A hire firm lends camera drones by the day to surveyors, clubs and film students. The aircraft travel in car boots, are landed hard by people who don't own them, and go out again the next morning. Most write-offs begin with one failure in the air and end with the fall. The firm wants a folding four-rotor drone of the 700 class that carries a small camera and a rescue parachute for itself. The parachute must come out on radio command, in free fall too, and with a dead flight battery. The firm's staff must be able to replace a broken arm, leg or propeller with hand tools.

It flies in dry weather from grass and gravel. Cameras have the 1/4-20 tripod thread of ISO 1222, and the firm's chargers take 14.8 V packs.

The maker is a small plastics and light-metal workshop. It can pay for simple tools but not for heavy press or casting dies, and two fitters assemble by hand.

| Need | Target or limit |
|---|---|
| Output | 1,500 a year |
| Price to the hire firm | about €1,500 |
| Motor diagonal, ready to fly | 650 to 820 mm |
| Carrying size, propellers and loose covers packed separately | 850 × 350 × 300 mm |
| Mass without camera | 2.4 kg |
| Camera | 0.3 kg |
| Hover without camera | 9 min at 410 W |
| Full level thrust, with camera | at least 1.6 times the weight |
| Parachute opening | at 15 m/s |
| Sink under parachute, with camera | at most 5 m/s |
| Hard landing, with camera | 3 g |

## Design

**What it has to carry**

The limit is 2.4 kg, but my tally of pieces comes out heavier, so I size everything for 2.89 kg, or 3.19 kg with the camera. That is 31.3 N of weight, 7.8 N per rotor in hover and 94 N in a 3 g landing. I plan on 15 N per rotor at full throttle.

The parachute sets the largest load. With 2.5 m², a drag coefficient of 1.0 and an opening factor of 1.3, 15 m/s gives ½ × 1.225 × 15² × 2.5 × 1.3 = 450 N.

**Folding it without losing the balance**

A fixed cross fails at once: even a 650 mm diagonal puts its motors 460 mm apart, and the case is 350 mm wide. So the arms fold, the front pair forward and the rear pair back. If I root the rear arms at the tail, they need 408 mm and the folded aircraft is about 930 mm long. I root them near the nose instead, at x 159, y ±69, and make them 451 mm to the rotor. They then fold back beside the body. The front arms are 198 mm.

The open angle of the rear arms follows from balance. At 125° from the nose their rotors lie at x = 159 + 451 cos 125° = -99.7. The front ones lie at 234.4, so the middle is at 67. I estimate the centre of mass at 63, and the camera moves it to about 74. The front pair carries 49 to 52 % of the weight. Neighbouring propeller discs, 256 mm across, are 140 mm apart at the closest.

A second lock position at 155° parks the rear arms with their motors 520 mm apart, not 877. Nobody may fly like that, because the front pair would carry about 60 to 63 %, even with the centre of mass some 20 mm further aft.

**Holding an arm by a finger-tight screw**

Each arm turns on a frame spacer between two plates 34 mm apart. A friction clamp is the simple lock, but a 10 N knock at a rear motor becomes 10 × 451 / 20 = 226 N at a lock 20 mm from the pivot. At a friction of 0.2 that needs 1.1 kN of clamping, which fingers don't give.

So I lock by shape. A post through the arm has a peg in a curved slot of the upper plate, whose ends are the stops. A knurled steel screw enters the post from below, and its 6.8 mm collar sits in a 7 mm eye of the lower plate. The slot is 3.3 mm wide, so the arm can't fold until five turns, 2.5 mm, draw the 2.3 mm collar out. The collar's play allows 0.1 × 451 / 20 = 2.3 mm each way at the motor.

The arms are 30 mm tube. Carbon with a 1 mm wall weighs about the same as 7075-T6 with 0.6 mm, and the price decides for aluminium. Full thrust gives about 22 MPa across the lock hole, before the local peak at its edge. For the plates, carbon laminate would be stiffer for its weight; again the price decides, for phenolic laminate, 2.5 mm in the centre plates and 2 mm elsewhere.

**Rotors and supply**

The 14.8 V pack and 800 rpm/V give 11,840 rpm unloaded. I estimate 0.24 N m at 9,700 rpm for the ten-inch propeller, against a motor peak of 0.29. Hover at the loaded front pair, 8.1 N each, asks 0.24 × 8.1 / 15 = 0.13 N m, against 0.17 rated. No reducer is needed, and two 4 × 9 × 4 bearings carry the shaft. Each motor has a 30 A controller behind a 25 A fuse, for an estimated 22 A peak. Dry weather lets me leave pods and motors open to cooling air.

Hover at 410 W takes 27.7 A, so nine minutes use 4.2 Ah of a 5 Ah pack. Three leads per motor run inside the tube, cross the fold and are tied to the lower plate.

**Getting the parachute out**

A pack that only drops stays with a falling aircraft. A gas charge would throw it, but costs the hire firm a refill each time. I use two springs behind a plate: 23 N armed, 5 N after 36 mm, so 0.5 J. With 0.15 kg moving, that is 2.6 m/s.

A hook-and-loop band holds the pack against the springs, with its eyelet on a 2 mm pin. A mini servo turns 90° and draws the pin 2 × 7.5 × sin 45° = 10.6 mm, which clears the band's slot by 1.3 mm. With 20 N on the pin and friction of 0.3 at band and guide, it needs 12 N × 7.5 mm = 0.09 N m; the servo gives 0.45 at its peak. A small reserve battery and a separate 5 V converter feed servo and receiver when the flight pack is dead.

The bridle pulls on a 6 mm aluminium keel between the centre plates, with its eye at x 63, over the centre of mass. Tying it to one plate would bend that plate alone. The eye's section carries only about 450 / 51 = 9 MPa. The weak section is the keel's narrow waist ahead of the eye: I estimate 107 MPa there, and up to 194 if the screws slip, against a yield of 240, still to be tested. The keel's posts take 313 and 137 N.

**Making 1,500 with small tools**

The laminate plates are routed and need only rounded inside corners. Pods and skid joints are moulded in PA6-GF30, each from one half used on both sides: eight pod halves and four joint halves per aircraft. Their pockets take a screw head or a nut, and their walls have draft. The canopy's chin curls under the nose and would lock on a simple forming mould, so it is blown in ABS and trimmed. Spacers, posts and adapters are turned. Motors, servo, controllers, batteries and parachute are bought.

**Assembly and repair**

The fitters build up from the lower plate: spacers and keel, landing gear, distribution board and controllers, then the finished arms, side covers and upper plate. Tray and cradle hang below on four thumb nuts and one screw at the nose. Battery, parachute, canopy and propellers come last.

A propeller is one nut. A leg is driven off its pressed spigot once its cross screw and the two screws of its skid joint are out. An arm needs canopy and upper plate off: the bridle taken from its eye, ten frame screws, the lock screw, a cable tie and some plugs.

**Check against the brief**

- Output and repair: to be tested, and the two fitters' hours per aircraft have yet to be worked out. One mould serves each repeated half, and hand tools should suffice, though an arm is the slow repair.
- Price: not costed. Phenolic laminate, aluminium tube and shared mouldings serve it.
- Diagonal: met, 743 mm where 650 to 820 is allowed.
- Carrying size: met, 756 × 297 × 255 mm against 850 × 350 × 300.
- Mass: missed. Frame, gear and electronics 1,015 g, arms 754, rotors 256, canopy 80, batteries 497, rescue parts 151 and wire 140 make 2.89 kg, 0.49 kg over the limit; see point 3 below.
- Camera: met for mounting and balance, with a 6.6 mm hole and strap slots.
- Hover: to be tested; the power has no margin. With the camera it is shorter.
- Thrust: 30 N / 0.52 = 58 N, or 1.8 times the weight, to be tested.
- Release and opening: to be tested, first of all that the bridle stays clear of the rear right rotor. The rotors must stop before the pack leaves.
- Sink: √(2 × 31.3 / (1.225 × 2.5)) = 4.5 m/s, to be tested. That landing brings 32 J and may break gear and lower plate, which are bolted and replaceable.
- 3 g landing: to be tested.
- Grass and gravel: not shown. The band under the pack hangs 4.5 mm above level ground, where a small stone reaches it; see point 4 below.
- Charging: met for the flight pack, at the 14.8 V that the firm's chargers take. The reserve has 7.4 V and no charger on board. Before release the firm must say whether its chargers take that too; if not, one has to come with the aircraft.

Still to be done, and not yet in the model that follows; 1, 2 and 4 hold up its release, and so does 3 until the firm accepts the mass or the weight has come off:

1. Fit a switch at each rear arm's flight eye, so that the motors start only with both lock screws home there; a contact that opens in flight mustn't stop them. This takes a flight controller with a free input, as both sockets of the present one are full, and adds wiring and some cost.
2. Give the rear arms metal stops at both ends of their swing, which meet the arm itself further out than the lock post, because the post's 3 mm aluminium peg is hardly stronger than the laminate. Their place and size have to be worked out and tested, and they add some grams.
3. Ask the hire firm whether it accepts 2.89 kg or pays for lighter arms and gear as well as a lighter frame. The frame alone can hardly save 0.49 kg, nearly half of frame, gear and electronics together; what all three would save has yet to be worked out.
4. Lengthen the legs, so that pack and band clear grass and gravel in a hard landing too. The carrying height leaves at most 45 mm for it; the length needed and its added mass aren't worked out.

Two weak spots matter for hire. A customer can take off with the rear arms parked, and a word at the handover won't rule that out. And a hand forcing an unlocked rear arm against its stop may break the upper plate from an estimated 54 N at the motor, and the crack may go unnoticed into the next flight.

design.py (build123d, millimetres) builds the pieces and their assembly, and ends with product, the parts list, where each made piece names the folder of its shop programs. Its other words: bodies: what moves as one, the first standing still; joins: how the copies of a body hold; joints: a tree, each at 0 in the pose drawn; after: joints that move first; holds_by: the pair that keeps a setting, or hand, or load; loose: taken away before the rest moves; stops: copies that meet at the end of a range; loops: pins that close a linkage; springs: their two ends; cables: drawn only; order: each copy with the way it comes from, and how far; show: about six seconds of the product at work; comes_out: pulls right out; slack: loose by nature, but captive; along: threaded on before the wire is fixed; bends: pressed aside as the other moves; carries: the load of its use; yearly: how many are made in a year; spec: the ratings, loads, sizes and flows of such a product; drives: what moves each axis; tools: tool points with their payload; balances: it walks, flies, swims or balances; harnesses: wires and cables with their ends, holds and runs, cut to length. Part 1 of 3:

FILE: design.py
"""Folding 700-class quadcopter with a servo-released rescue parachute. The nose points to +x, the left side to +y."""

import math
from bisect import bisect
from functools import cache
from itertools import accumulate

from build123d import *


SIDES = (-1, 1)  # right, left
DRAFT, EDGE_BREAK, THREAD_LEAD, WINDOW_R = 1, 0.3, 0.7, 5
M2_HOLE, M25_HOLE, M3_HOLE, M3_CORE = 2.2, 2.8, 3.2, 2.5
WASHER_T, WIDE_WASHER_T = 0.5, 0.8  # ISO 7089 and ISO 7093, M3
PLATE_T = 2
FRAME_T = 2.5
SLOT_W, RELIEF_R = 2.2, 1.1  # slots for plate tabs, and the relief at a tab's root
TAB_L = 10

# Arms
ARM_Z = 186
TUBE_D = 30
TUBE_WALL = 0.6
FRONT_PIVOT = (200, 30)
FRONT_ANGLE, FRONT_REACH = 80, 198
REAR_PIVOT, REAR_ANGLE, REAR_REACH = (159, 69), 155, 451
FRONT_FOLD, REAR_FOLD = -FRONT_ANGLE, 180 - REAR_ANGLE  # until the arms lie along the body
REAR_SPREAD = 30  # from parked out to the flight stop, where the middle of the rotors lies over the centre of mass
LOCK_R, LOCK_SLOT, LOCK_EYE = 20, 3.3, 7  # curved slots about the pivot; the lower ones have eyes for the lock screw's collar, at the flight stop and where a rear arm parks
LOCK_HEAD, LOCK_COLLAR, LOCK_SHANK, LOCK_TURNS = (11, 3.5), (6.8, 2.3), (3, 6.5), 5  # the lock screw: diameters and lengths
LOCK_FOOT, LOCK_PEG = (11, 1), (3, 2.3)  # the lock post
ROOT_FIT, ROOT_CLEAR, ROOT_PRESS = 6.05, 6.2, 5.95  # holes in the tube, and in the mouldings for the pivot and for the pressed lock post
ROOT_TAIL = 11  # block and tube behind the pivot
FRONT_ROOT_NOSE, REAR_ROOT_NOSE = 29, 45
ROOT_W, ROOT_END_W, ROOT_H, ROOT_TAPER, ROOT_CORNER = 42, 37, 34, 10, 3
ROOT_WALL, ROOT_ROOF, ROOT_RIB, ROOT_PLAY = 2, 2.5, 1.6, 0.3
ROOT_RIBS = (5, 15)
ROOT_PANEL, ROOT_PANEL_X, ROOT_PANEL_DEPTH = (24, 17, 3), 12, 0.4  # sunk in the rear blocks' sides: length, height, corner radius
CAP_DROP = 4  # the cap's saddles end so far under the tube's middle
CLAMP_GAP = 0.5  # between clamp halves, so that their screws tighten on the tube
PEG_D, PEG_HOLE, PEG_H = 3.8, 4, 1.5  # pegs that clock the tubes
GROMMET_L, GROMMET_WEB, GROMMET_HOLE, LEAD_OFFSET = 7, 3, 6.4, 7.5
RUBBER_GRIP = 0.6

# Pods: x from the motor's axis toward the body, half width, half height
POD_SHAPE = [(-33, 27.5, 19), (9, 28, 21.3), (19, 27.3, 23.2), (32, 24, 22.3), (46, 20, 19.6), (60, 18, 18), (85, 17.6, 17.6)]
POD_DOME, POD_END, POD_WALL, POD_OPENING = 35, 85, 1.8, 37
POD_SCOOP, POD_SCOOP_R = (48, 80), 60  # the hollow in each flank
POD_CLAMPS, POD_CLAMP_Y, POD_BOSS_D, POD_BOSS_H = (52, 76), 19, 9, 7.5
SEAT_SCREWS = [(16, -21), (16, 21), (-27, 0)]
POD_SCREWS = SEAT_SCREWS + [(x, s * POD_CLAMP_Y) for x in POD_CLAMPS for s in SIDES]
POD_SCREW_Z, M25_POCKET = 3.5, 5.2
POD_TUBE_END, POD_PEG_X, POD_SADDLES, POD_RIB, POD_STOP_D = 40, 64, (44, 52, 76, 83), 1.4, 25
SEAT_D, SEAT_EAR, SEAT_RELIEF, SEAT_VENT_D, SEAT_VENT_R = 38, 7.4, 9, 6, 13

# Motors, from the mounting face
MOTOR_D, MOTOR_H, BELL_EDGE, BELL_TOP_D = 35, 36, 33, 22
MOTOR_HOLES = [(d / 2 * math.cos(math.radians(a)), d / 2 * math.sin(math.radians(a))) for d, a in ((19, 45), (25, 135), (19, 225), (25, 315))]  # 19 x 25 cross
BASE_T, BASE_RIM, BELL_FOOT, BELL_WALL = 4, 7, 7.5, 1.5
STATOR_D, STATOR_H, STATOR_Z, STATOR_BORE, TEETH, MAGNETS, MAGNET_GAP, AIR_GAP = 28, 14, 11, 11, 12, 14, 2, 0.4
SHAFT_D, SHAFT_STUB, BEARING_D, BEARING_W, BEARING_ZS = 4, 3, 9, 4, (2, 25)  # 684 bearings
COIL_R, COIL, TOOTH_W, SHAFT_FIT, PILOT_DEPTH, PILOT_DRILL = 10.3, (4.4, 4.1, 19), 2.2, 3.97, 4, 3.8
BELL_VENT_R, BELL_VENT_D, BELL_SEAM = 15.5, 9, 27
ADAPTER_D, ADAPTER_H, STUD_D, STUD_L, STUD_PLAIN = 20, 7.5, 6, 24.5, 8
ADAPTER_PCD, ADAPTER_SCREWS, ADAPTER_POCKET_D, ADAPTER_POCKET_H = 14, 3, 4.2, 2.5
CONE_D, CONE_TOP_D, CONE_H, CONE_RIM = 17, 11, 3, 1

# Propellers: radius, leading edge, trailing edge, blade angle, thickness, height of the blade's middle
HUB_D, HUB_H, HUB_BORE = 14, 9, 6.05
BLADE = [(4, 4, -4, 24, 4, 4.5), (12, 5, -5.5, 25, 3.4, 4.5), (24, 7.5, -10, 24, 2.8, 4.9), (40, 10, -15, 21, 2.4, 6), (58, 11, -16, 17, 2.1, 7),
         (80, 10, -14.5, 14, 1.8, 8.2), (102, 7.5, -11, 12, 1.5, 9.3), (118, 4.5, -7.5, 10, 1.2, 10.1), (125, 2, -5, 9, 1, 10.4), (128, -0.5, -3, 9, 0.9, 10.5)]
BLADE_EDGE, CAMBER = 0.7, 0.05
PROP_ANGLES = (110, 6, 97, 14)  # front right, front left, rear right, rear left
PROP_HANDS = (1, -1, -1, 1)  # 1 turns anticlockwise from above

# Centre frame. Outlines are the left halves: x, y, corner radius
LOWER_TOP, UPPER_Z = ARM_Z - ROOT_H / 2, ARM_Z + ROOT_H / 2
LOWER_Z, UPPER_TOP = LOWER_TOP - FRAME_T, UPPER_Z + FRAME_T
LOWER_OUTLINE = [(-68, 47, 10), (22, 47, 25), (50, 89, 8), (112, 89, 12), (140, 99, 12), (177, 82, 8), (188, 61, 8), (210, 59, 10), (228, 36, 10)]
UPPER_OUTLINE = [(-68, 36, 4), (-56, 41, 10), (10, 41, 10), (22, 51, 8), (124, 58, 8), (129, 91, 6), (144, 97, 8), (177, 82, 8), (188, 61, 8), (210, 59, 10), (228, 36, 10)]
FRAME_SPACERS = [(x, s * y) for x, y in ((-61, 32.5), (28, 45), FRONT_PIVOT, REAR_PIVOT) for s in SIDES]  # the arms turn on the last four
SPACER_D, SPACER_THREAD, SPACER_DRILL = 6, 7.5, 9.5
COVER_X, COVER_L, COVER_Y, COVER_TABS = -14, 84, 36, (-26, 26)
LOWER_WINDOWS = [(-20, 0, 38, 30), (114, 0, 22, 44), (196, 0, 40, 24)]  # x, y, length, width
UPPER_WINDOWS = [(-12, 0, 38, 34), (122, 0, 20, 56), (173, 0, 24, 26)]
TIE_X, TIE_SLOT, TIE_BRIDGE, TAIL_TIE = 132, (6, 2.5), 7.5, (-59, 9)
KEEL_XS, KEEL_T, KEEL_BAR, KEEL_GUSSET, KEEL_R, KEEL_WAIST_R = (25, 150), 6, 2.6, 8, 2.2, 35  # a cross-braced web between the centre plates
KEEL_SCREWS = [(x, 0) for x in KEEL_XS]
BRIDLE_X, BRIDLE_Z, LUG_D, LUG_EYE, LUG_ROUND = 63, 214, 17, 8, 2  # the keel's lug over the centre of mass in flight, its eye rounded for the cord
BRIDLE_D, KNOT_D = 4, 8
BRIDLE_LOOP = [((BRIDLE_X, y, BRIDLE_Z + z), heading) for y, z, heading in ((-14, -3, (0, 1, 0.2)), (0, 1, (0, 1, 0)), (5.5, 6, (0, 0, 1)), (0, 11.5, (0, -1, 0)), (-14, -1, (0, -1, -1)))]
BRIDLE = [((BRIDLE_X, -14, 211), (-0.3, -1, -0.2)), ((39.5, -51, 208.5), (0, -1, -0.5)), ((38, -59, 198.5), (0, -1, -0.6)), ((38, -68, 197), (0.2, -1, 0.1)),
          ((61, -114, 203.5), (0.4, -1, 0)), ((68, -131, 186), (0, 0, -1)), ((69, -127, 169), (0, 0.5, -1)),
          ((63, -104, 146), (-0.4, 0.8, -0.8)), ((27, -64, 110), (-1, 0.5, -0.8)), ((-10, -54, 85), (-1, 0.1, -0.5)), ((-51, -48, 70), (-1, 0.2, -0.4))]
BRIDLE_KNOT = [((69, -128.5, 172), (0, 0.5, -1)), ((69, -125, 165), (0, 0.5, -1))]

# Canopy: x, half width, bottom, top, fullness, height of the widest line
CANOPY_SHAPE = [(-88, 45, 180, 219, 3, 196), (-39, 52, 174, 227, 2.8, 194), (0, 57, 166, 232, 2.6, 191), (45, 65, 154, 239, 2.4, 187), (90, 74, 142, 249, 2.2, 186),
                (132, 79, 136, 255, 2.2, 187), (150, 80, 135, 256, 2.2, 188), (258, 80, 135, 255, 2.2, 188)]
CANOPY_TAIL, CANOPY_NOSE, CANOPY_WALL = 26, 90, 1.2
CANOPY_EDGE = [(-100, 203, 0), (-58, 200, 60), (28, 207, 20), (51, 191, 12), (98, 201, 80), (146, 213, 40), (165, 208.5, 20), (213, 208, 17), (232, 188, 16), (225, 162, 20), (192, 128, 0)]
TAIL_PIN_X, TAIL_PIN_Z, TAIL_SLOPE = -39, 227, 11
CANOPY_PULL = 45  # the canopy draws off its tongue forward and upward
KNOB_D, KNOB_H, KNOB_WAIST, KNOB_WAIST_L = 5, 6, 3, 1.5
NECK_D, NECK_L, BARB_D = 3, 10, 3.8
TONGUE_T, TONGUE_W, TONGUE_NECK, TONGUE_FOOT, TONGUE_SCREWS = 2, 12, 2.6, (14, 20), [(207, -5), (207, 5)]
RUBBER_GROMMET_HOLE = 5  # hole in the panel
RUBBER_GROMMET_T = 1.5  # panel thickness
RUBBER_GROMMET_BORE = 3  # bore, for the canopy pin
RUBBER_GROMMET_OD = 8  # flange diameter
RUBBER_GROMMET_F = 1.5  # flange thickness, each side
SOCKET_D, SOCKET_H, SOCKET_GRIP, SOCKET_LEAD, SOCKET_FOOT_D, SOCKET_FOOT_T = 9, 18.5, 5.5, 0.5, 14, 1.5

# Landing gear. Leg sizes run up the leg from the skid's axis
LEG_X, SKID_Y, SKID_Z, LEG_TILT = 66, 138, 10.5, 30
LEG_D, LEG_FOOT, LEG_TOP = 20, 8, 148
SKID_D, SKID_BACK, SKID_FRONT = 16, 152, 73
SKID_CAP_L, SKID_CAP_END = 25, 3
TEE_W, TEE_TOP_W, TEE_H, TEE_SHOULDER, TEE_T, TEE_R, TEE_NOTCH = 39, 25, 34, 17, 12.5, 10.2, 12
TEE_SCREW_X, TEE_SCREW_Y, TEE_SCREW_Z, TEE_PEG_Y = 14, 14, 3.5, 24
TEE_WALL, TEE_BOSS_D, TEE_RIB = 2.4, 8.6, 1.6
COLLAR_D, COLLAR_L, COLLAR_PADS, CROSS_SCREW = 24, 20, (25, 8), 13  # the cross screw lies so far under the leg's top
SPIGOT_PRESS, SPIGOT_STOCK, SPIGOT_BORE, SPIGOT_L = 0.05, 1, 13, 26  # turned parallel and pressed into the leg
SPIGOT_D = LEG_D - 2 * TUBE_WALL + SPIGOT_PRESS
MOUNT_W, MOUNT_TOP_W, MOUNT_T, MOUNT_WALL, FLANGE_T = 28, 46, 25, 2.5, 3
MOUNT_Y = SKID_Y - (LOWER_Z - SKID_Z) * math.tan(math.radians(LEG_TILT))
MOUNT_RISE = (LOWER_Z - SKID_Z) / math.cos(math.radians(LEG_TILT)) - LEG_TOP
FLANGE_OUTLINE = [(-19, 26, 4), (4, 34, 6), (41, 13, 5)]  # outward from the leg's axis, along the body, corner radius
FLANGE_HOLES = [(36, 7), (36, -7), (4, -27), (4, 27)]
BRACE, BRACE_END, COLLAR_PLAY = 6, 4.5, 0.1  # square bars that tie the two leg mounts together
THUMB_D, THUMB_T, THUMB_HUB_D, THUMB_H = 17, 5.5, 8, 12.5

# Battery tray
TRAY_Z = 147
TRAY_TOP = TRAY_Z + PLATE_T
TRAY_OUTLINE = [(-72, 24, 3), (-82, 26, 3), (-78, 38, 5), (-36, 49, 10), (-16, 49, 10), (24, 25, 8), (100, 25, 4), (106, 49, 7), (124, 49, 7), (139, 32, 8), (198, 32, 6)]
TRAY_WINDOWS = [(-31, 0, 34, 40), (130, 0, 50, 36)]  # the waist between them carries the battery
SERVO_TIE, INLET_TIE, INLET_BRIDGE = (-10, 35), (-60, 34), 13
CAMERA_X, CAMERA_HOLE, NOSE_SPACER = 182, 6.6, (164, 0)  # for a 1/4-20 camera screw, ISO 1222
CAMERA_SLOT, CAMERA_SLOT_Y, CAMERA_PAD_Y = (24, 3), 26, 14  # for a camera strap
TRAY_POSTS = [(x, s * 40) for x in (-27, 114) for s in SIDES]
POST_D, POST_H = 14, LOWER_Z - TRAY_TOP
POST_BORE, POST_THREAD = 10, 6
BATTERY_X, BATTERY = 67, (136, 50, 31)
STRAP_X, STRAP_W, STRAP_T = 86, 21, 1.5
REAR_STRAP_X = 38  # the battery's centre of mass lies between the two straps
TAPE_L, TAPE_W, TAPE_T = 26, 18, 2  # foam pads for battery, camera and electronics

# Parachute cradle: x, z and corner radius, seen from the right
HANGER_Y = 26  # inner face
SIDE_Y = HANGER_Y + PLATE_T
BAR, BAR_XS, BAR_SCREW_Y = 8, (-56, -7), 12
BAR_Z = TRAY_Z - BAR / 2
HANGER_OUTLINE = [(-69, TRAY_Z, 1), (-69, 129, 2), (-77, 128, 4), (-77, 100, 8), (-71, 79, 3), (-58, 77, 4), (-40, 90, 8), (-8, 96, 4), (-5, 114, 3), (8, 116, 2), (8, TRAY_Z, 1)]
HANGER_SLOT, HANGER_EYE = (-30, 122, 20, 4, 8), (-42, 128)  # the slot: x, z, length, width, slope
HANGER_SPACER, TILT_PIVOT, TILT_LOCK = (-72, 123), (-14, 103), (-66, 83)
SIDE_SPACERS = [(-92, 110), (-80, 89), (-8, 72), (18, 61)]  # the last one anchors the band
FLOOR_AT, FLOOR_TILT, FLOOR_L, FLOOR_W, FLOOR_TABS = (-44, 70), 15, 120, 88, (-38, 38)
SIDE_CROWN = [(25, 57, 4), (22, 92, 6), (5, 93, 4), (3, 107, 4), (-72, 109, 10), (-99, 117, 4)]
SERVO_SIDE_CROWN = [(25, 57, 4), (24, 78, 6), (42, 86, 4), (42, 104, 3), (-72, 110, 10), (-99, 117, 4)]
SIDE_FOOT = (-57, 62)  # along the floor
EJECTOR_U, EJECTOR_Y, EJECTOR_STROKE, GUIDE, GUIDE_BORE = -4, 13, 36, 10, 6.2  # a sprung plate under the floor, on two rods in a square guide bar
PUSHER, FLOOR_WINDOW = (84, 46), (76, 40)
SPRING_D, SPRING_WIRE, SPRING_COILS, SPRING_FITTED, SPRING_FREE = 9.5, 0.8, 22, 29, 75  # 11 N each when armed, 0.5 J in all over the stroke
LATCH_X, LATCH_Z, LATCH_H = -94, 95, 18
FORK, FORK_W, FORK_FOOT, FORK_BASE, FORK_ROOF = 16, 30, 4, 9, 2
FORK_POCKET, FORK_SLOT, FORK_LEAD = 26.5, 4, 0.5  # pushed home in this pocket, the band has its eyelet in line with the pin
FORK_BORE, FORK_RELIEF, FORK_LAND, FORK_SCREW_Y = 2.5, 3.2, 4, 6
SERVO_AT, SERVO, SERVO_AXIS = (8, 98), (32.5, 16.5, 31), 8  # mini servo, lying flat under the battery
SERVO_EARS, SERVO_PITCH, SERVO_EAR_T, SERVO_UP, SERVO_BOSS, SERVO_STANDOFF = 46, 40, 2.5, 10, 3, 6
SERVO_CUTOUT, SPLINE_D, HORN_HUB_D = (33, 17), 4.8, 7.4
HORN_R, HORN_W, HORN_T, HORN_Y, CRANK_R, HORN_ANGLE, RELEASE_TURN = 10, 4.6, 2, 3.5, 7.5, 45, 90
HORN_RING = (5.4, 6.8)  # radii
PIN_D, PIN_POINT, PIN_BEND, PIN_PROUD, PIN_HOOK, KEEPER_D, KEEPER_L = 2, 0.7, 3, 9, 10, 5, 3
BAND_W, BAND_T, BAND_BEND, EYELET_PUNCH = 25, 1, 3, 5.4
EYELET_HOLE = 5  # clear hole through the eyelet
EYELET_RIM = 9.5  # diameter of the front flange
EYELET_DOME = 1.1  # height of the flange over the material
EYELET_WASHER = 9.5  # washer's outer diameter
EYELET_SHEET = 0.2  # sheet thickness of eyelet and washer
EYELET_ROLL = 0.9  # width of the rolled edge behind the washer, on each side
EYELET_GRIP = 1  # thickness of the material, as drawn
EYELET_Z = LATCH_Z - (EYELET_HOLE - PIN_D) / 2 + 0.3
BAND_LAP, BAND_NECK, LOOP_D, LOOP_SAG = 38, 9, 8, 0.4  # the tail is drawn tight round its spacer and grips the band by hook and loop
BAND_TIP = FORK - FORK_FOOT - FORK_ROOF
BAND_PATH = [(-103, 52, 15), (-47, 77, 72), (-25, 28, 21)]  # arcs round the pack; the ejector keeps the band taut as the cloth settles
PACK_SHAPE = [(-126, 55, 51, 59, 3, 55), (-116, 57, 36, 71, 2.8, 54), (-100, 59, 23, 83, 2.8, 53), (-80, 60, 12, 82, 3, 51), (-60, 60, 6, 77, 3, 48), (-40, 60, 5, 71, 3, 46),
              (-20, 60, 8, 66, 3, 45), (-4, 59, 17, 61, 2.8, 46), (8, 57, 32, 56, 2.8, 47), (17, 55, 44, 51, 3, 48)]
PACK_GATHER = 0.5
RISER_FOLD = [(-44, 74, 0), (-21, 50, 2), (6, 52, 0), (6, 74, 0)]  # the corner of the strap that lies out on the right shoulder

# Electronics
BOARD_X, BOARD, BOARD_PITCH, BOARD_STANDOFF = -19, (76, 62, 1.6), 45, 15  # 45 mm square pattern
BOARD_Z, BOARD_CORNER = LOWER_TOP + BOARD_STANDOFF, 3
BOARD_HOLES = [(i * BOARD_PITCH / 2, j * BOARD_PITCH / 2) for i in SIDES for j in SIDES]
SUPPLY_HOLE, SUPPLY_PITCH, SUPPLY_PAD_X, SUPPLY_PAD_YS = 3, 7.2, 33.5, (-9, 9, -22.5, 22.5)
INLET_HOLE, INLET_XS = 4.4, (10, -4)  # plus, minus
MAIN_PLUG, BATTERY_LEAD_X = (-24, 64, 126), 17  # the XT90 pair hangs free beside the cradle's left side
RESERVE_AT, RESERVE, RESERVE_PAD_X = (-60, -18.5), (45, 17, 12), -53
ESC_X, ESC, ESC_YS = 78, (45, 22, 11), (-14.5, 14.5, -37.5, 37.5)
XT60, XT60_Y, THROTTLE_LEAD_Y = (8.2, 15.8, 8.4), 1.3, 8.5  # XT60 socket
ESC_Z, BULLET_PITCH = LOWER_TOP + TAPE_T + ESC[2] / 2, 6
CONTROLLER_X, CONTROLLER_Y, CONTROLLER = 98, 5, (46, 34, 16)
RECEIVER_X, RECEIVER_Y, RECEIVER = 8, 30, (34, 22, 10)
AERIAL_ROOT_Y, AERIAL_TAPE_X, AERIAL_Y, AERIAL_L = 36, -32, 26, 31
DECK_STANDOFF, DECK_FEET = 15, [(140, -16), (140, 16), (193, 0)]
DECK_Z = UPPER_TOP + DECK_STANDOFF
DECK_OUTLINE = [(134, 22, 5), (180, 19, 14), (199, 7, 5)]
COMPASS_X, COMPASS_D, COMPASS_H = 173, 32, 10
MAIN_SOCKET_Y, RADIO_SOCKET_Y, CABLE_TAPE = 8, -4, (36, 15)  # the signal cables keep to the left of the lug, the bridle to its right

ON_BASE = (Align.CENTER, Align.CENTER, Align.MIN)
HANGING = (Align.CENTER, Align.CENTER, Align.MAX)


def around(r, angle, centre=(0, 0)):
    return (centre[0] + r * math.cos(math.radians(angle)), centre[1] + r * math.sin(math.radians(angle)))


def lean(height, angle=DRAFT):
    return height * math.tan(math.radians(angle))


def outline(corners):
    """A face through corners (x, y, radius)."""
    if sum(a[0] * b[1] - a[1] * b[0] for a, b in zip(corners, corners[1:] + corners[:1])) < 0:
        corners = corners[::-1]
    with BuildSketch() as face:
        Polygon(*[c[:2] for c in corners], align=None)
        for x, y, r in corners:
            if r:
                fillet(face.vertices().sort_by_distance((x, y, 0))[0], r)
    return face.sketch


def both_halves(half):
    return [(x, -y, r) for x, y, r in half] + half[::-1]


def even(rows, count):
    """Rows at even steps, on curves that pass through the given ones without overshoot."""
    steps = [math.hypot(b[0] - a[0], max(abs(v - u) for u, v in zip(a[1:4], b[1:4]))) for a, b in zip(rows, rows[1:])]
    rates = [[(v - u) / h for u, v in zip(a, b)] for a, b, h in zip(rows, rows[1:], steps)]
    slopes = [rates[0], *([2 * p * q / (p + q) if p * q > 0 else 0 for p, q in zip(a, b)] for a, b in zip(rates, rates[1:])), rates[-1]]
    out = []
    for i in range(count):
        s, k = i * sum(steps) / (count - 1), 0
        while k < len(steps) - 1 and s > steps[k]:
            s, k = s - steps[k], k + 1
        t, h = s / steps[k], steps[k]
        out.append([(1 + 2 * t) * (1 - t) ** 2 * a + t * (1 - t) ** 2 * h * p + t * t * (3 - 2 * t) * b + t * t * (t - 1) * h * q
                    for a, b, p, q in zip(rows[k], rows[k + 1], slopes[k], slopes[k + 1])])
    return out


def oval(x, half, bottom, top, fullness, mid, slope=0.0, upper_only=False):
    """The outline of a body across X. Fullness 2 is an ellipse; both halves lean in from the widest line by slope."""
    edges = []
    for high in (top - mid, bottom - mid):
        inward = min(slope * abs(high), 0.6 * half)
        turns = [k * math.pi / 400 for k in range(401)]
        rise = [abs(math.sin(t)) ** (2 / fullness) if 0 < k < 400 else 0 for k, t in enumerate(turns)]
        fine = [Vector(x, (half - inward * r) * math.copysign(abs(math.cos(t)) ** (2 / fullness), math.cos(t)), mid + high * r) for t, r in zip(turns, rise)]
        run = [0, *accumulate((b - a).length for a, b in zip(fine, fine[1:]))]
        spots = [(bisect(run, s := run[-1] * k / 12) - 1, s) for k in range(1, 12)]
        points = [fine[0], *(fine[i] + (fine[i + 1] - fine[i]) * ((s - run[i]) / (run[i + 1] - run[i])) for i, s in spots), fine[-1]]
        ways = [Vector(0, -inward, way * high).normalized() * (run[-1] / 12) for way in (1, -1)]
        edges.append(Edge.make_spline(points, ways, parameters=list(range(13)), scale=False))
    return Wire([edges[0], Edge.make_line((x, -half, mid), (x, half, mid))] if upper_only else edges)


def dome(row, depth):
    x, half, bottom, top, fullness, mid = row
    return [(x + depth * (1 - math.sqrt(1 - f * f)), half * f, mid + (bottom - mid) * f, mid + (top - mid) * f, fullness, mid)
            for f in (0.06, 0.2, 0.3, 0.4, 0.5, 0.6, 0.7, 0.8, 0.87, 0.93, 0.97, 0.99, 1)]


def stations(rows, wall, start, end, count):
    """Rows of a body, or of the room inside its wall. start and end are the depths of its domes; an end without one is open."""
    def rate(k, i):
        a, b = rows[max(k - 1, 0)], rows[min(k + 1, len(rows) - 1)]
        return math.hypot(1, (b[i] - a[i]) / (b[0] - a[0]))
    rows = [(r[0], r[1] - wall * rate(k, 1), r[2] + wall * rate(k, 2), r[3] - wall * rate(k, 3), *r[4:]) for k, r in enumerate(rows)]
    first = dome((rows[0][0] + wall, *rows[0][1:]), start - wall)
    last = dome((rows[-1][0] - wall, *rows[-1][1:]), wall - end)[::-1] if end else [(rows[-1][0] + 1 + wall, *rows[-1][1:])]
    return even(first + rows[1:-1] + last, count)


@cache
def canopy_body(wall=0.0):
    return Solid.make_loft([oval(*row) for row in stations(CANOPY_SHAPE, wall, CANOPY_TAIL, CANOPY_NOSE, 36)])


@cache
def pod_body(wall=0.0):
    """Half a pod above its split; a room inside it reaches past the split."""
    mid = CLAMP_GAP / 2 - wall / 4
    rows = stations([(x, w, -h, h, 2, mid) for x, w, h in POD_SHAPE], wall, POD_DOME, 0, 24)
    scoops = [Pos(POD_SCOOP[0], s * POD_SCOOP[1], -1) * Solid.make_cone(POD_SCOOP_R + wall, POD_SCOOP_R + wall + lean(25, 2), 25).rotate(Axis.Z, 90 * s) for s in SIDES]
    return Solid.make_loft([oval(*row, lean(1, 2), True) for row in rows]) - scoops


def blade_rows():
    return even([(r, lead, trail, height, angle, thick) for r, lead, trail, angle, thick, height in BLADE], 28)


def blade_line(row, hand, face):
    """Points across a blade from its trailing to its leading edge: on its back (face 1), its underside (-1) or between them (0)."""
    r, lead, trail, height, angle, thick = row
    points = []
    for t, full in ((0, 0), (0.2, 0.42), (0.45, 0.85), (0.7, 1), (0.9, 0.6), (1, 0)):
        y = trail + t * (lead - trail)
        arch = 4 * t * (1 - t) * CAMBER * (lead - trail)
        points.append(Vector(r, hand * y, height + lean(y, angle) + arch + face * (BLADE_EDGE + full * (thick - BLADE_EDGE)) / 2))
    return points


def tangent_path(circles):
    """Straights (from, to, heading) between circles (x, y, radius) passed in turn; a positive radius turns left, 0 is an end."""
    straights = []
    for (x0, y0, r0), (x1, y1, r1) in zip(circles, circles[1:]):
        heading = math.degrees(math.atan2(y1 - y0, x1 - x0) - math.asin((r1 - r0) / math.hypot(x1 - x0, y1 - y0)))
        straights.append((around(r0, heading - 90, (x0, y0)), around(r1, heading - 90, (x1, y1)), heading))
    return straights


def turns(circles):
    """The signed angle through which such a path turns on each circle."""
    headings = [s[2] for s in tangent_path(circles)]
    return [(b - a) % 360 if c[2] > 0 else -((a - b) % 360) for a, b, c in zip(headings, headings[1:], circles[1:])]


def on_floor(along, above=0):
    """x and z of a place on the cradle's tilted floor."""
    return around(above, 90 - FLOOR_TILT, around(along, -FLOOR_TILT, FLOOR_AT))


# Places that follow from the sizes
ARMS = [(s, (pivot[0], s * pivot[1]), s * angle, fold, reach)
        for pivot, angle, fold, reach in ((FRONT_PIVOT, FRONT_ANGLE, FRONT_FOLD, FRONT_REACH), (REAR_PIVOT, REAR_ANGLE, REAR_FOLD, REAR_REACH)) for s in SIDES]
SPREADS = (0, 0, REAR_SPREAD, REAR_SPREAD)
FLIGHT_ANGLES = [angle - side * spread for (side, _, angle, _, _), spread in zip(ARMS, SPREADS)]
LOCK_EYES = [around(LOCK_R, a, pivot) for (_, pivot, angle, _, _), flight in zip(ARMS, FLIGHT_ANGLES) for a in sorted({angle, flight})]
BROW = (CANOPY_NOSE - CANOPY_WALL, CANOPY_SHAPE[-1][3] - CANOPY_SHAPE[-1][5] - CANOPY_WALL)  # half axes of the nose's inside
BROW_WAY = math.degrees(math.atan2(BROW[1] * lean(1, CANOPY_PULL), BROW[0]))
BROW_AT = (CANOPY_SHAPE[-1][0] - CANOPY_NOSE + around(BROW[0], BROW_WAY)[0], CANOPY_SHAPE[-1][5] + around(BROW[1], BROW_WAY)[1])
SOCKET_MOUTH = around(-SOCKET_H - 0.2, CANOPY_PULL, BROW_AT)
TONGUE_L = (SOCKET_MOUTH[1] - UPPER_TOP - TONGUE_T / 2) / math.sin(math.radians(CANOPY_PULL))
TONGUE_X = around(-TONGUE_L, CANOPY_PULL, SOCKET_MOUTH)[0]
FLOOR = Pos(FLOOR_AT[0], 0, FLOOR_AT[1]) * Rot(0, FLOOR_TILT, 0) * Pos(0, 0, -PLATE_T)
EJECTOR = FLOOR * Pos(EJECTOR_U, 0, 0)
ROD_L = SPRING_FITTED + GUIDE + EJECTOR_STROKE
BOARD_FEET = [(BOARD_X + x, y) for x, y in BOARD_HOLES]
MOUNT_FACE = Plane(Pos(0, 0, MOUNT_RISE) * Rot(LEG_TILT, 0, 0))
GEAR_THUMBS, GEAR_BOLTS, BRACE_SCREWS = ([(LEG_X + along, s * (MOUNT_Y + out)) for s in SIDES for out, along in holes] for holes in (FLANGE_HOLES[:1], FLANGE_HOLES[1:2], FLANGE_HOLES[2:]))
BRACE_Y = BRACE_SCREWS[-1][1]
BATTERY_Z = TRAY_Z - TAPE_T - BATTERY[2]
BAR_SCREWS = [(x, s * BAR_SCREW_Y) for x in BAR_XS for s in SIDES]
SERVO_MIDDLE, SERVO_Y = SERVO_AXIS - SERVO[0] / 2, SIDE_Y - SERVO_STANDOFF
SERVO_SCREWS = [(SERVO_AT[0] - SERVO_MIDDLE + s * SERVO_PITCH / 2, SERVO_AT[1]) for s in SIDES]
HORN_Z = SERVO_Y - HORN_Y - HORN_T
CRANK_AT = around(CRANK_R, 180 + HORN_ANGLE, SERVO_AT)
GUIDE_AT = (LATCH_X - PLATE_T / 2 - FORK_BASE + FORK_LAND / 2, LATCH_Z)
PIN_SLOPE = math.degrees(math.atan2(GUIDE_AT[1] - CRANK_AT[1], CRANK_AT[0] - GUIDE_AT[0]))
PIN_L = round(math.dist(CRANK_AT, GUIDE_AT) + FORK_LAND / 2 + PIN_PROUD)


# ---------------------------------------------------------------- canopy, pods, propellers

def make_canopy():
    with BuildPart() as canopy:
        add(canopy_body())
        add(canopy_body(CANOPY_WALL), mode=Mode.SUBTRACT)
        with BuildSketch(Plane.XZ):
            add(outline(CANOPY_EDGE + [(CANOPY_EDGE[0][0], CANOPY_EDGE[-1][1], 0)]))
        extrude(amount=100, both=True, mode=Mode.SUBTRACT)
        with Locations(Pos(TAIL_PIN_X, 0, TAIL_PIN_Z) * Rot(0, -TAIL_SLOPE, 0)):
            Cylinder(RUBBER_GROMMET_HOLE / 2, 10, mode=Mode.SUBTRACT)
    return canopy.part


def pod_openings():
    """The motor's opening and the seven pockets, which take a screw head or a nut."""
    with BuildPart() as openings:
        with Locations((0, 0, POD_SCREW_Z)):
            Cone(POD_OPENING / 2, POD_OPENING / 2 + lean(25), 25, align=ON_BASE)
        with BuildSketch(Plane.XY.offset(POD_SCREW_Z)):
            with Locations(*POD_SCREWS):
                RegularPolygon(M25_POCKET / 2, 6, major_radius=False)
        extrude(amount=22, taper=-0.6)
    return openings.part


def make_pod_half():
    split, tall = CLAMP_GAP / 2, 24
    with BuildPart() as inside:  # saddles, the tube's stop and the bosses
        with BuildSketch(Plane.XY.offset(split)):
            with Locations(*[(x, 0) for x in POD_SADDLES], (POD_TUBE_END - POD_RIB / 2 - lean(TUBE_D / 2, 0.6), 0)):
                Rectangle(POD_RIB, 60)
        extrude(amount=tall, taper=-0.6)
        with BuildSketch(Plane.XY.offset(PLATE_T / 2)):
            for x, y in SEAT_SCREWS:
                outward = math.copysign(90, y) if y else 180
                SlotCenterPoint(around(4, outward, (x, y)), (x, y), POD_BOSS_D - 0.6)
        extrude(amount=tall, taper=-0.6)
        add(pod_body(POD_WALL / 2), mode=Mode.INTERSECT)
    with BuildPart() as pod:
        add(pod_body())
        add(pod_body(POD_WALL), mode=Mode.SUBTRACT)
        add(inside.part)
        with Locations(*[(x, y, split) for x, y in POD_SCREWS[len(SEAT_SCREWS):]]):
            Cone(POD_BOSS_D / 2, POD_BOSS_D / 2 - lean(POD_BOSS_H), POD_BOSS_H, align=ON_BASE)
        with BuildSketch(Plane.YZ.offset(POD_TUBE_END + 1)):
            Circle(TUBE_D / 2)
        extrude(amount=POD_END, mode=Mode.SUBTRACT)
        with BuildSketch(Plane.YZ.offset(POD_TUBE_END + 1)):
            Circle(POD_STOP_D / 2)
        extrude(amount=-5, mode=Mode.SUBTRACT)
        with Locations((POD_PEG_X, 0, TUBE_D / 2 - PEG_H)):
            Cone(PEG_D / 2 - lean(PEG_H), PEG_D / 2 + lean(PEG_H), 2 * PEG_H, align=ON_BASE)
        with Locations(Pos(POD_END, 0, 0) * Rot(0, -DRAFT, 0)):
            Box(10, 60, 60, align=(Align.MIN, Align.CENTER, Align.CENTER), mode=Mode.SUBTRACT)
        add(pod_openings(), mode=Mode.SUBTRACT)
        with Locations(*POD_SCREWS):
            Cylinder(M25_HOLE / 2, 10, mode=Mode.SUBTRACT)
    return pod.part


def make_propeller(hand):
    sections = []
    for row in blade_rows():
        back, under = blade_line(row, hand, 1), blade_line(row, hand, -1)
        even_steps = [0, 0.2, 0.45, 0.7, 0.9, 1]
        sections.append(Wire([Edge.make_spline(back, parameters=even_steps), Edge.make_line(back[-1], under[-1]),
                              Edge.make_spline(under, parameters=even_steps), Edge.make_line(under[0], back[0])]))
    blade = Solid.make_loft(sections)
    with BuildPart() as propeller:
        with BuildSketch(Plane.XZ):
            end = HUB_D / 2 - lean(HUB_H / 2)
            Polygon((HUB_BORE / 2, 0), (end, 0), (HUB_D / 2, HUB_H / 2), (end, HUB_H), (HUB_BORE / 2, HUB_H), align=None)
        revolve(axis=Axis.Z)
        with PolarLocations(0, 2):
            add(blade)
    return propeller.part


def make_anticlockwise_propeller():
    return make_propeller(1)


def make_clockwise_propeller():
    return make_propeller(-1)


def band_circles():
    """The band's middle line from its tail, round its spacer and the pack, to its tip above the pin."""
    loop = (*around(LOOP_SAG, -90, SIDE_SPACERS[-1]), (LOOP_D + BAND_T) / 2)
    round_pack = [(x, z, -r) for x, z, r in BAND_PATH[::-1]]
    upright = LATCH_X - PLATE_T / 2 - FORK_BASE - FORK_SLOT / 2
    leaves, _, heading = tangent_path([loop, round_pack[0]])[0]
    lap = around(BAND_T + 0.02, heading + 90, leaves)
    neck = around(BAND_BEND, heading + 90, around(BAND_NECK, heading, lap))
    return [(*around(BAND_NECK + BAND_LAP, heading, lap), 0), (*neck, -BAND_BEND), loop, *round_pack,
            (upright - BAND_BEND, EYELET_Z - EYELET_RIM / 2 - 0.5, BAND_BEND), (upright, EYELET_Z + BAND_TIP, 0)]


def band_line(circles, aside):
    """Edges that run beside the band's middle line, so far to its left."""
    straights, edges = tangent_path(circles), []
    for k, (a, b, heading) in enumerate(straights):
        edges.append(Edge.make_line(around(aside, heading + 90, a), around(aside, heading + 90, b)))
        if k + 1 < len(straights):
            x, z, r = circles[k + 1]
            edges.append(Edge.make_three_point_arc(*[around(r - aside, heading - 90 + turns(circles)[k] * f, (x, z)) for f in (0, 0.5, 1)]))
    return edges


def band_face(circles, inner, outer):
    left, right = band_line(circles, outer), band_line(circles, inner)
    return Face(Wire([*left, *right, Edge.make_line(left[0] @ 0, right[0] @ 0), Edge.make_line(left[-1] @ 1, right[-1] @ 1)]))


def make_band():
    with BuildPart() as band:
        extrude(Plane.XZ * band_face(band_circles(), -BAND_T / 2, BAND_T / 2), amount=BAND_W / 2, both=True)
        with Locations((band_circles()[-1][0], 0, EYELET_Z)):
            Cylinder(EYELET_PUNCH / 2, 4 * BAND_T, rotation=(0, 90, 0), mode=Mode.SUBTRACT)
    return band.part


@cache
def pillow():
    rows = even(PACK_SHAPE, 36)
    gathers = [PACK_GATHER * (-1) ** k * (3 < k < len(rows) - 4) for k in range(len(rows))]
    return Solid.make_loft([oval(x, half + g, bottom, top, n, mid, lean(1, 15)) for (x, half, bottom, top, n, mid), g in zip(rows, gathers)])


def make_parachute():
    """The packed container: a gathered pillow with a seam round its middle, drawn in by the band."""
    line = band_line(band_circles(), -BAND_T / 2)[4:]
    start, end = line[0] @ 0, line[-1] @ 1
    beyond = [end, end + (-40, 0), Vector(end.X - 40, -10), Vector(start.X + 20, -10), start + (20, 0), start]
    with BuildPart() as pack:
        add(pillow())
        with Locations(FLOOR):
            Box(200, 200, 40, align=ON_BASE, mode=Mode.SUBTRACT)
        extrude(Plane.XZ * Face(Wire(line + [Edge.make_line(a, b) for a, b in zip(beyond, beyond[1:])])), amount=BAND_W / 2 + 0.5, both=True, mode=Mode.SUBTRACT)
        with Locations(EJECTOR):  # the dents of the pusher and its screw heads
            Box(PUSHER[0] + 1, PUSHER[1] + 1, 2 * PLATE_T, mode=Mode.SUBTRACT)
            with GridLocations(0, 2 * EJECTOR_Y, 1, 2):
                Cylinder(SPRING_D / 2, 4 * PLATE_T, mode=Mode.SUBTRACT)
    return pack.part


def make_parachute_strap():
    with BuildPart() as strap:
        extrude(Plane.XZ * outline(RISER_FOLD), amount=70)
        add(Pos(0, -BAND_T, BAND_T / 2) * pillow(), mode=Mode.INTERSECT)
        with Locations(FLOOR):
            Box(200, 200, 40, align=ON_BASE, mode=Mode.SUBTRACT)
        add(pillow(), mode=Mode.SUBTRACT)
    return strap.part


def make_eyelet_eyelet():
    wide = (EYELET_RIM - EYELET_HOLE) / 4  # half the flange's width
    back = -EYELET_GRIP - EYELET_SHEET  # the washer's rear face
    with BuildPart() as eyelet:
        with BuildSketch(Plane.XZ):
            with Locations((EYELET_HOLE / 2 + wide, 0)):  # the flange is a hollow dome
                Ellipse(wide, EYELET_DOME)
                Ellipse(wide - EYELET_SHEET, EYELET_DOME - EYELET_SHEET, mode=Mode.SUBTRACT)
                Rectangle(2 * EYELET_RIM, EYELET_RIM, align=(Align.CENTER, Align.MAX), mode=Mode.SUBTRACT)
        revolve(axis=Axis.Z)
        with BuildSketch(Plane.XZ):
            with Locations((EYELET_HOLE / 2 + EYELET_ROLL / 2, back)):  # the tube's end, rolled over the washer
                Circle(EYELET_ROLL / 2)
                Circle(EYELET_ROLL / 2 - EYELET_SHEET * 0.8, mode=Mode.SUBTRACT)
                Rectangle(2 * EYELET_RIM, EYELET_RIM, align=(Align.CENTER, Align.MIN), mode=Mode.SUBTRACT)
            with Locations((EYELET_HOLE / 2, back)):
                Rectangle(EYELET_SHEET, -back, align=(Align.MIN, Align.MIN))
        revolve(axis=Axis.Z)
    return eyelet.part


def make_eyelet_washer():
    with BuildPart() as washer:
        with Locations((0, 0, -EYELET_GRIP - EYELET_SHEET / 2)):
            Cylinder(EYELET_WASHER / 2, EYELET_SHEET)
            Cylinder(EYELET_HOLE / 2 + EYELET_SHEET + 0.05, EYELET_SHEET, mode=Mode.SUBTRACT)
    return washer.part


# ---------------------------------------------------------------- arms

def make_arm_tube(reach):
    with BuildPart() as tube:
        with BuildSketch(Plane.YZ.offset(-ROOT_TAIL)):
            Circle(TUBE_D / 2)
            Circle(TUBE_D / 2 - TUBE_WALL, mode=Mode.SUBTRACT)
        extrude(amount=ROOT_TAIL + reach - POD_TUBE_END)
        with Locations((0, 0), (LOCK_R, 0)):
            Hole(ROOT_FIT / 2)
        with Locations((reach - POD_PEG_X, 0)):
            Hole(PEG_HOLE / 2)
    return tube.part


def make_front_tube():
    return make_arm_tube(FRONT_REACH)


def make_rear_tube():
    return make_arm_tube(REAR_REACH)


def root_plan(nose, inset=0.0):
    end, wide, r = ROOT_END_W / 2 - 0.8 * inset, ROOT_W / 2 - inset, ROOT_CORNER
    return outline(both_halves([(inset - ROOT_TAIL, end, r), (ROOT_TAPER - ROOT_TAIL, wide, 6), (nose - ROOT_TAPER, wide, 6), (nose - inset, end, r)]))


def make_root_block(nose):
    foot, top = ROOT_PLAY - ROOT_H / 2, ROOT_H / 2
    with BuildPart() as block:
        extrude(Pos(0, 0, foot) * root_plan(nose), amount=top - foot, taper=DRAFT)
        extrude(Pos(0, 0, foot) * root_plan(nose, ROOT_WALL), amount=top - ROOT_ROOF - foot, taper=DRAFT, mode=Mode.SUBTRACT)
        with BuildSketch(Plane.XY.offset(CAP_DROP)):  # saddles
            with Locations(*[(x, 0) for x in ROOT_RIBS]):
                Rectangle(ROOT_RIB, ROOT_W - 1.5 * ROOT_WALL)
        extrude(amount=top - 1 - CAP_DROP, taper=-DRAFT)
        with BuildSketch(Plane.YZ):
            Circle(TUBE_D / 2)
            Polygon((-TUBE_D / 2, 0), (-TUBE_D / 2 - lean(top), -top), (TUBE_D / 2 + lean(top), -top), (TUBE_D / 2, 0), align=None)
        extrude(amount=nose + 1, both=True, mode=Mode.SUBTRACT)
        Hole(ROOT_CLEAR / 2)
        with Locations((LOCK_R, 0)):
            Hole(ROOT_PRESS / 2)
    return block.part


def make_front_root_block():
    return make_root_block(FRONT_ROOT_NOSE)


def root_panel(side, reach):
    """The room of a sunk panel, from its floor outward."""
    floor = ROOT_W / 2 - lean(ROOT_H / 2) - ROOT_PANEL_DEPTH
    with BuildPart() as panel:
        with BuildSketch(Plane((ROOT_PANEL_X, side * floor, 0), (1, 0, 0), (0, side, 0))):
            RectangleRounded(*ROOT_PANEL)
        extrude(amount=reach)
    return panel.part


def make_rear_root_block():
    with BuildPart() as block:
        add(make_root_block(REAR_ROOT_NOSE))
        add([root_panel(s, ROOT_WALL) for s in SIDES], mode=Mode.SUBTRACT)
    return block.part


def make_root_cap():  # lies inside the block's skirt
    foot, inset = -ROOT_H / 2, ROOT_WALL + ROOT_PLAY
    with BuildPart() as cap:
        extrude(Pos(0, 0, foot) * root_plan(FRONT_ROOT_NOSE, inset), amount=-CAP_DROP - foot, taper=DRAFT)
        extrude(Pos(0, 0, -CAP_DROP) * root_plan(FRONT_ROOT_NOSE, inset + ROOT_WALL), amount=foot + ROOT_ROOF + CAP_DROP, taper=DRAFT, mode=Mode.SUBTRACT)
        with BuildSketch(Plane.XY.offset(foot + 1)):
            with Locations(*[(x, 0) for x in ROOT_RIBS]):
                Rectangle(ROOT_WALL, ROOT_W - 2 * inset - ROOT_WALL)
        extrude(amount=-CAP_DROP - foot - 1, taper=DRAFT)
        Cylinder(TUBE_D / 2, 2 * REAR_ROOT_NOSE, rotation=(0, 90, 0), mode=Mode.SUBTRACT)
        Hole(ROOT_CLEAR / 2)
        with Locations((LOCK_R, 0)):
            Hole(ROOT_PRESS / 2)
        with Locations((0, 0, foot)):  # leads the pivot in
            Cone(ROOT_CLEAR / 2 + THREAD_LEAD, ROOT_CLEAR / 2, THREAD_LEAD, align=ON_BASE, mode=Mode.SUBTRACT)
        with Locations((LOCK_R, 0, foot)):
            Cylinder((LOCK_FOOT[0] + ROOT_PLAY) / 2, LOCK_FOOT[1], align=ON_BASE, mode=Mode.SUBTRACT)
    return cap.part


def make_lock_post():
    """Pins cap, tube and block together. The lock screw draws its foot onto the lower plate, so that nothing squeezes the tube."""
    with BuildPart() as post:
        for d, top in (LOCK_FOOT, (SPACER_D, ROOT_H), (LOCK_PEG[0], ROOT_H + LOCK_PEG[1])):
            Cylinder(d / 2, top, align=ON_BASE)
            chamfer(post.edges().sort_by(Axis.Z)[-1], EDGE_BREAK)
        add(tapped_hole(), rotation=(180, 0, 0), mode=Mode.SUBTRACT)
        Cylinder(M3_HOLE / 2, LOCK_FOOT[1], align=ON_BASE, mode=Mode.SUBTRACT)
    return post.part


def make_lock_screw():
    """Tightened by hand. A nylon locking patch on its thread keeps it from shaking out of the eye in flight."""
    with BuildPart() as screw:
        Cylinder(LOCK_HEAD[0] / 2, LOCK_HEAD[1], align=HANGING)  # knurled
        chamfer(screw.edges().sort_by(Axis.Z)[-1], EDGE_BREAK)
        for d, top in (LOCK_COLLAR, (LOCK_SHANK[0], LOCK_COLLAR[1] + LOCK_SHANK[1])):
            Cylinder(d / 2, top, align=ON_BASE)
            chamfer(screw.edges().sort_by(Axis.Z)[-1], EDGE_BREAK)
    return screw.part


def make_root_grommet():
    r = TUBE_D / 2 - TUBE_WALL + RUBBER_GRIP / 2
    with BuildPart() as grommet:
        Cylinder(r, GROMMET_L, align=ON_BASE)
        chamfer(grommet.edges().sort_by(Axis.Z)[-1], 0.8)
        with Locations((0, 0, GROMMET_WEB)):
            Cone(r - GROMMET_WEB, r - GROMMET_WEB + 0.3, GROMMET_L, align=ON_BASE, mode=Mode.SUBTRACT)
        with Locations((0, LEAD_OFFSET)):
            Hole(GROMMET_HOLE / 2)
    return grommet.part

def seat_face():
    with BuildSketch() as seat:
        Circle(SEAT_D / 2)
        for x, y in SEAT_SCREWS:
            SlotCenterPoint((0.75 * x, 0.75 * y), (x, y), SEAT_EAR)
        fillet(seat.vertices().filter_by(lambda v: abs(math.hypot(v.X, v.Y) - SEAT_D / 2) < 0.01 and abs(v.Y) > 0.1), 5)
        Circle(SEAT_RELIEF / 2, mode=Mode.SUBTRACT)
        with PolarLocations(SEAT_VENT_R, 4):
            Circle(SEAT_VENT_D / 2, mode=Mode.SUBTRACT)
        with Locations(*MOTOR_HOLES):
            Circle(M3_HOLE / 2, mode=Mode.SUBTRACT)
        with Locations(*SEAT_SCREWS):
            Circle(M25_HOLE / 2, mode=Mode.SUBTRACT)
    return seat.sketch


def plate(face, thickness=PLATE_T):
    with BuildPart() as flat:
        extrude(face, amount=thickness, dir=(0, 0, 1))
    return flat.part


def make_motor_seat():
    return plate(seat_face())


# ---------------------------------------------------------------- motor and propeller drive

def make_motor_base():
    with BuildPart() as base:
        Cylinder(MOTOR_D / 2, BASE_RIM, align=ON_BASE)
        chamfer(base.edges().sort_by(Axis.Z)[0], 1)
        with Locations((0, 0, BASE_T)):
            Cylinder(MOTOR_D / 2 - BELL_WALL, BASE_RIM, align=ON_BASE, mode=Mode.SUBTRACT)
        with PolarLocations(MOTOR_D / 2 - 1, 3, 90, 270):  # vents
            Cylinder(5.5, BASE_T + 0.5, align=ON_BASE, mode=Mode.SUBTRACT)
        Cylinder(STATOR_BORE / 2, BEARING_ZS[1] + BEARING_W, align=ON_BASE)
        Hole(BEARING_D / 2 - 0.7)
        with Locations(*MOTOR_HOLES):
            Hole(1.5)
        Cylinder(BEARING_D / 2, BEARING_ZS[0] + BEARING_W, align=ON_BASE, mode=Mode.SUBTRACT)
        with Locations((0, 0, BEARING_ZS[1])):
            Cylinder(BEARING_D / 2, BEARING_W, align=ON_BASE, mode=Mode.SUBTRACT)
    return base.part


def make_motor_stator():
    with BuildPart() as stator:
        with BuildSketch(Plane.XY.offset(STATOR_Z)):
            Circle(STATOR_D / 2)
            Circle(STATOR_D / 2 - 1, mode=Mode.SUBTRACT)
            with PolarLocations(STATOR_D / 2, TEETH, 180 / TEETH):
                Rectangle(4, 1.6, mode=Mode.SUBTRACT)
            Circle(STATOR_BORE / 2 + 2)
            with PolarLocations(COIL_R, TEETH):
                Rectangle(6.6, TOOTH_W)
            Circle(STATOR_BORE / 2, mode=Mode.SUBTRACT)
        extrude(amount=STATOR_H)
    return stator.part


def make_motor_winding():
    with BuildPart() as winding:
        with Locations((0, 0, STATOR_Z + STATOR_H / 2)):
            with PolarLocations(COIL_R, TEETH):
                Box(*COIL)
                Box(COIL[0], TOOTH_W, STATOR_H, mode=Mode.SUBTRACT)
        with BuildSketch(Plane.XY.offset(STATOR_Z + (STATOR_H - COIL[2]) / 2)):  # the wires from coil to coil
            Circle(COIL_R)
            Circle(COIL_R - 1.5, mode=Mode.SUBTRACT)
        extrude(amount=-1)
    return winding.part


def make_motor_bearing():
    with BuildPart() as bearing:
        Cylinder(BEARING_D / 2, BEARING_W, align=ON_BASE)
        Hole(SHAFT_D / 2)
    return bearing.part


def make_motor_bell():
    r, nose = MOTOR_D / 2, BEARING_ZS[1] + BEARING_W + 0.1
    with BuildPart() as bell:
        with BuildSketch(Plane.XZ):
            Polygon((r - BELL_WALL, BELL_FOOT), (r, BELL_FOOT), (r, BELL_EDGE - 0.6), (r - 0.6, BELL_EDGE), (BELL_TOP_D / 2, MOTOR_H), (SHAFT_FIT / 2, MOTOR_H), (SHAFT_FIT / 2, nose),
                    (SHAFT_D / 2 + 0.8, nose), (ADAPTER_PCD / 2 + 2, MOTOR_H - 5), (BELL_TOP_D / 2, MOTOR_H - 2.5), (r - BELL_WALL, BELL_EDGE - 2.5), align=None)
            with Locations((r, BELL_SEAM)):  # where the steel ring meets the spoked cap
                RegularPolygon(0.4, 4, mode=Mode.SUBTRACT)
        revolve(axis=Axis.Z)
        with Locations((0, 0, MOTOR_H)):
            with PolarLocations(BELL_VENT_R, 6, 30):
                Hole(BELL_VENT_D / 2, 7)
            with PolarLocations(ADAPTER_PCD / 2, ADAPTER_SCREWS):
                Hole(1, BASE_T)
    return bell.part


def make_motor_magnets():  # fourteen magnets on their locating ring
    with BuildPart() as magnets:
        with Locations((0, 0, STATOR_Z - 1)):
            Cylinder(MOTOR_D / 2 - BELL_WALL, STATOR_H + 1, align=ON_BASE)
            Hole(STATOR_D / 2 + AIR_GAP)
        with Locations((0, 0, STATOR_Z)):
            with PolarLocations(STATOR_D / 2, MAGNETS):
                Box(8, MAGNET_GAP, STATOR_H, align=ON_BASE, mode=Mode.SUBTRACT)
    return magnets.part


def make_motor_shaft():
    with BuildPart() as shaft:
        with Locations((0, 0, 0.3)):
            Cylinder(SHAFT_FIT / 2, MOTOR_H + SHAFT_STUB - 0.3, align=ON_BASE)
        chamfer(shaft.edges().filter_by(GeomType.CIRCLE), 0.3)
        with Locations((0, 0, BEARING_ZS[0] - 0.1)):  # its circlip, DIN 6799 3.2
            Cylinder(3.5, 0.6, align=HANGING)
    return shaft.part


def make_prop_adapter():
    with BuildPart() as adapter:
        Cylinder(ADAPTER_D / 2, ADAPTER_H, align=ON_BASE)
        chamfer(adapter.edges().filter_by(GeomType.CIRCLE), EDGE_BREAK)
        Cylinder(STUD_D / 2, ADAPTER_H + STUD_L, align=ON_BASE)  # M6
        chamfer(adapter.edges().sort_by(Axis.Z)[-1], THREAD_LEAD)
        Cylinder(SHAFT_D / 2, PILOT_DEPTH, align=ON_BASE, mode=Mode.SUBTRACT)  # centres it on the motor's shaft
        Cylinder(PILOT_DRILL / 2, PILOT_DEPTH + 1, align=ON_BASE, mode=Mode.SUBTRACT)
        with Locations((0, 0, ADAPTER_H)):
            with PolarLocations(ADAPTER_PCD / 2, ADAPTER_SCREWS):
                CounterBoreHole(M2_HOLE / 2, ADAPTER_POCKET_D / 2, ADAPTER_POCKET_H)
    return adapter.part


def make_prop_washer():
    with BuildPart() as washer:
        with BuildSketch(Plane.XZ):
            Polygon((HUB_BORE / 2, 0), (CONE_D / 2, 0), (CONE_D / 2, CONE_RIM), (CONE_TOP_D / 2, CONE_H), (HUB_BORE / 2, CONE_H), align=None)
        revolve(axis=Axis.Z)
    return washer.part


# ---------------------------------------------------------------- centre frame

def centre_face(half, windows):
    """What both centre plates share: lock slots, spacer holes and the side covers' slots."""
    with BuildSketch() as face:
        add(outline(both_halves(half)))
        for (side, pivot, angle, fold, _), flight in zip(ARMS, FLIGHT_ANGLES):
            folded = angle + side * fold
            SlotArc(Edge.make_three_point_arc(*[around(LOCK_R, a, pivot) for a in (flight, (flight + folded) / 2, folded)]), LOCK_SLOT, mode=Mode.SUBTRACT)
        with Locations(*FRAME_SPACERS, *KEEL_SCREWS):
            Circle(M3_HOLE / 2, mode=Mode.SUBTRACT)
        with Locations(*[(COVER_X + x, s * COVER_Y) for x in COVER_TABS for s in SIDES]):
            SlotCenterToCenter(TAB_L, SLOT_W, mode=Mode.SUBTRACT)
        for x, y, length, width in windows:
            with Locations((x, y)):
                RectangleRounded(length, width, WINDOW_R, mode=Mode.SUBTRACT)
    return face.sketch


def make_lower_plate():
    with BuildSketch() as face:
        add(centre_face(LOWER_OUTLINE, LOWER_WINDOWS))
        with Locations(*TRAY_POSTS, *BOARD_FEET, *GEAR_THUMBS, *GEAR_BOLTS, *BRACE_SCREWS, NOSE_SPACER):
            Circle(M3_HOLE / 2, mode=Mode.SUBTRACT)
        with Locations(*LOCK_EYES):
            Circle(LOCK_EYE / 2, mode=Mode.SUBTRACT)
        with Locations(*[(x, y + s * TIE_BRIDGE / 2) for x, y in [TAIL_TIE] + [(TIE_X, y) for y in ESC_YS] for s in SIDES]):
            SlotOverall(*TIE_SLOT, mode=Mode.SUBTRACT)
    return plate(face.sketch, FRAME_T)


def make_upper_plate():
    with BuildSketch() as face:
        add(centre_face(UPPER_OUTLINE, UPPER_WINDOWS))
        with Locations(*DECK_FEET, *TONGUE_SCREWS):
            Circle(M3_HOLE / 2, mode=Mode.SUBTRACT)
        with Locations((BRIDLE_X - KEEL_R / 2, 0)):  # for the keel's lug
            RectangleRounded(LUG_D + KEEL_R + 2 * RELIEF_R, KEEL_T + 0.2, RELIEF_R, mode=Mode.SUBTRACT)
    return plate(face.sketch, FRAME_T)


def keel_face():
    """Two posts and the cross between them, with the bridle's lug, seen from the right."""
    (rear, front), middle, half, lug = KEEL_XS, sum(KEEL_XS) / 2, KEEL_T / 2, LUG_D / 2
    with BuildSketch() as face:
        add(outline([(rear - half, LOWER_TOP, 0), (rear + half, LOWER_TOP, 0), (middle, ARM_Z - KEEL_BAR / 2, KEEL_WAIST_R), (front - half, LOWER_TOP, 0), (front + half, LOWER_TOP, 0),
                     (front + half, UPPER_Z, 0), (front - half, UPPER_Z, 0), (middle, ARM_Z + KEEL_BAR / 2, KEEL_WAIST_R), (BRIDLE_X + lug, UPPER_Z - KEEL_T, WINDOW_R),
                     (BRIDLE_X + lug, BRIDLE_Z + lug, lug - 0.5), (BRIDLE_X - lug, BRIDLE_Z + lug, lug - 0.5), (BRIDLE_X - lug, UPPER_Z, KEEL_R), (rear - half, UPPER_Z, 0)]))
        for post, tip, top in ((rear + half, middle - 2 * KEEL_BAR, KEEL_GUSSET), (front - half, middle + 2 * KEEL_BAR, KEEL_BAR)):
            add(outline([(post, LOWER_TOP + KEEL_BAR, KEEL_R), (tip, ARM_Z, KEEL_R), (post, UPPER_Z - top, KEEL_R)]), mode=Mode.SUBTRACT)
    return face.sketch


def make_keel():
    with BuildPart() as keel:
        extrude(Plane.XZ * keel_face(), amount=KEEL_T / 2, both=True)
        with Locations((BRIDLE_X, 0, BRIDLE_Z)):
            Cylinder(LUG_EYE / 2, KEEL_T, rotation=(90, 0, 0), mode=Mode.SUBTRACT)
        fillet(keel.edges(Select.LAST).filter_by(GeomType.CIRCLE), LUG_ROUND)
        hole = tapped_hole()
        with Locations(*[Pos(*p) * end for p in KEEL_SCREWS for end in (Pos(0, 0, UPPER_Z), Pos(0, 0, LOWER_TOP) * Rot(180, 0, 0))]):
            add(hole, mode=Mode.SUBTRACT)
    return keel.part


def tabbed(face, places):
    """A plate's face with a tab, relieved at its root, standing out along -y of each place."""
    with BuildSketch() as out:
        add(face)
        with Locations(*places):
            Rectangle(TAB_L, 2 * PLATE_T)
            with Locations(*[(s * (TAB_L / 2 + RELIEF_R), 0) for s in SIDES]):
                Circle(RELIEF_R, mode=Mode.SUBTRACT)
    return out.sketch


def cover_corners():
    """A side cover's outline, with two tabs into each centre plate."""
    edge = [(-COVER_L / 2, -ROOT_H / 2, 1)]
    for x in COVER_TABS:
        edge += [(x + s * TAB_L / 2, -ROOT_H / 2 - drop, drop / 4) for s, drop in ((-1, 0), (-1, PLATE_T), (1, PLATE_T), (1, 0))]
    edge.append((COVER_L / 2, -ROOT_H / 2, 1))
    return edge + [(-x, -y, r) for x, y, r in edge]


def make_side_cover():
    with BuildPart() as cover:
        extrude(outline(cover_corners()), amount=PLATE_T)
    return cover.part


def make_compass_deck():
    with BuildSketch() as face:
        add(outline(both_halves(DECK_OUTLINE)))
        with Locations(*DECK_FEET):
            Circle(M3_HOLE / 2, mode=Mode.SUBTRACT)
    return plate(face.sketch)
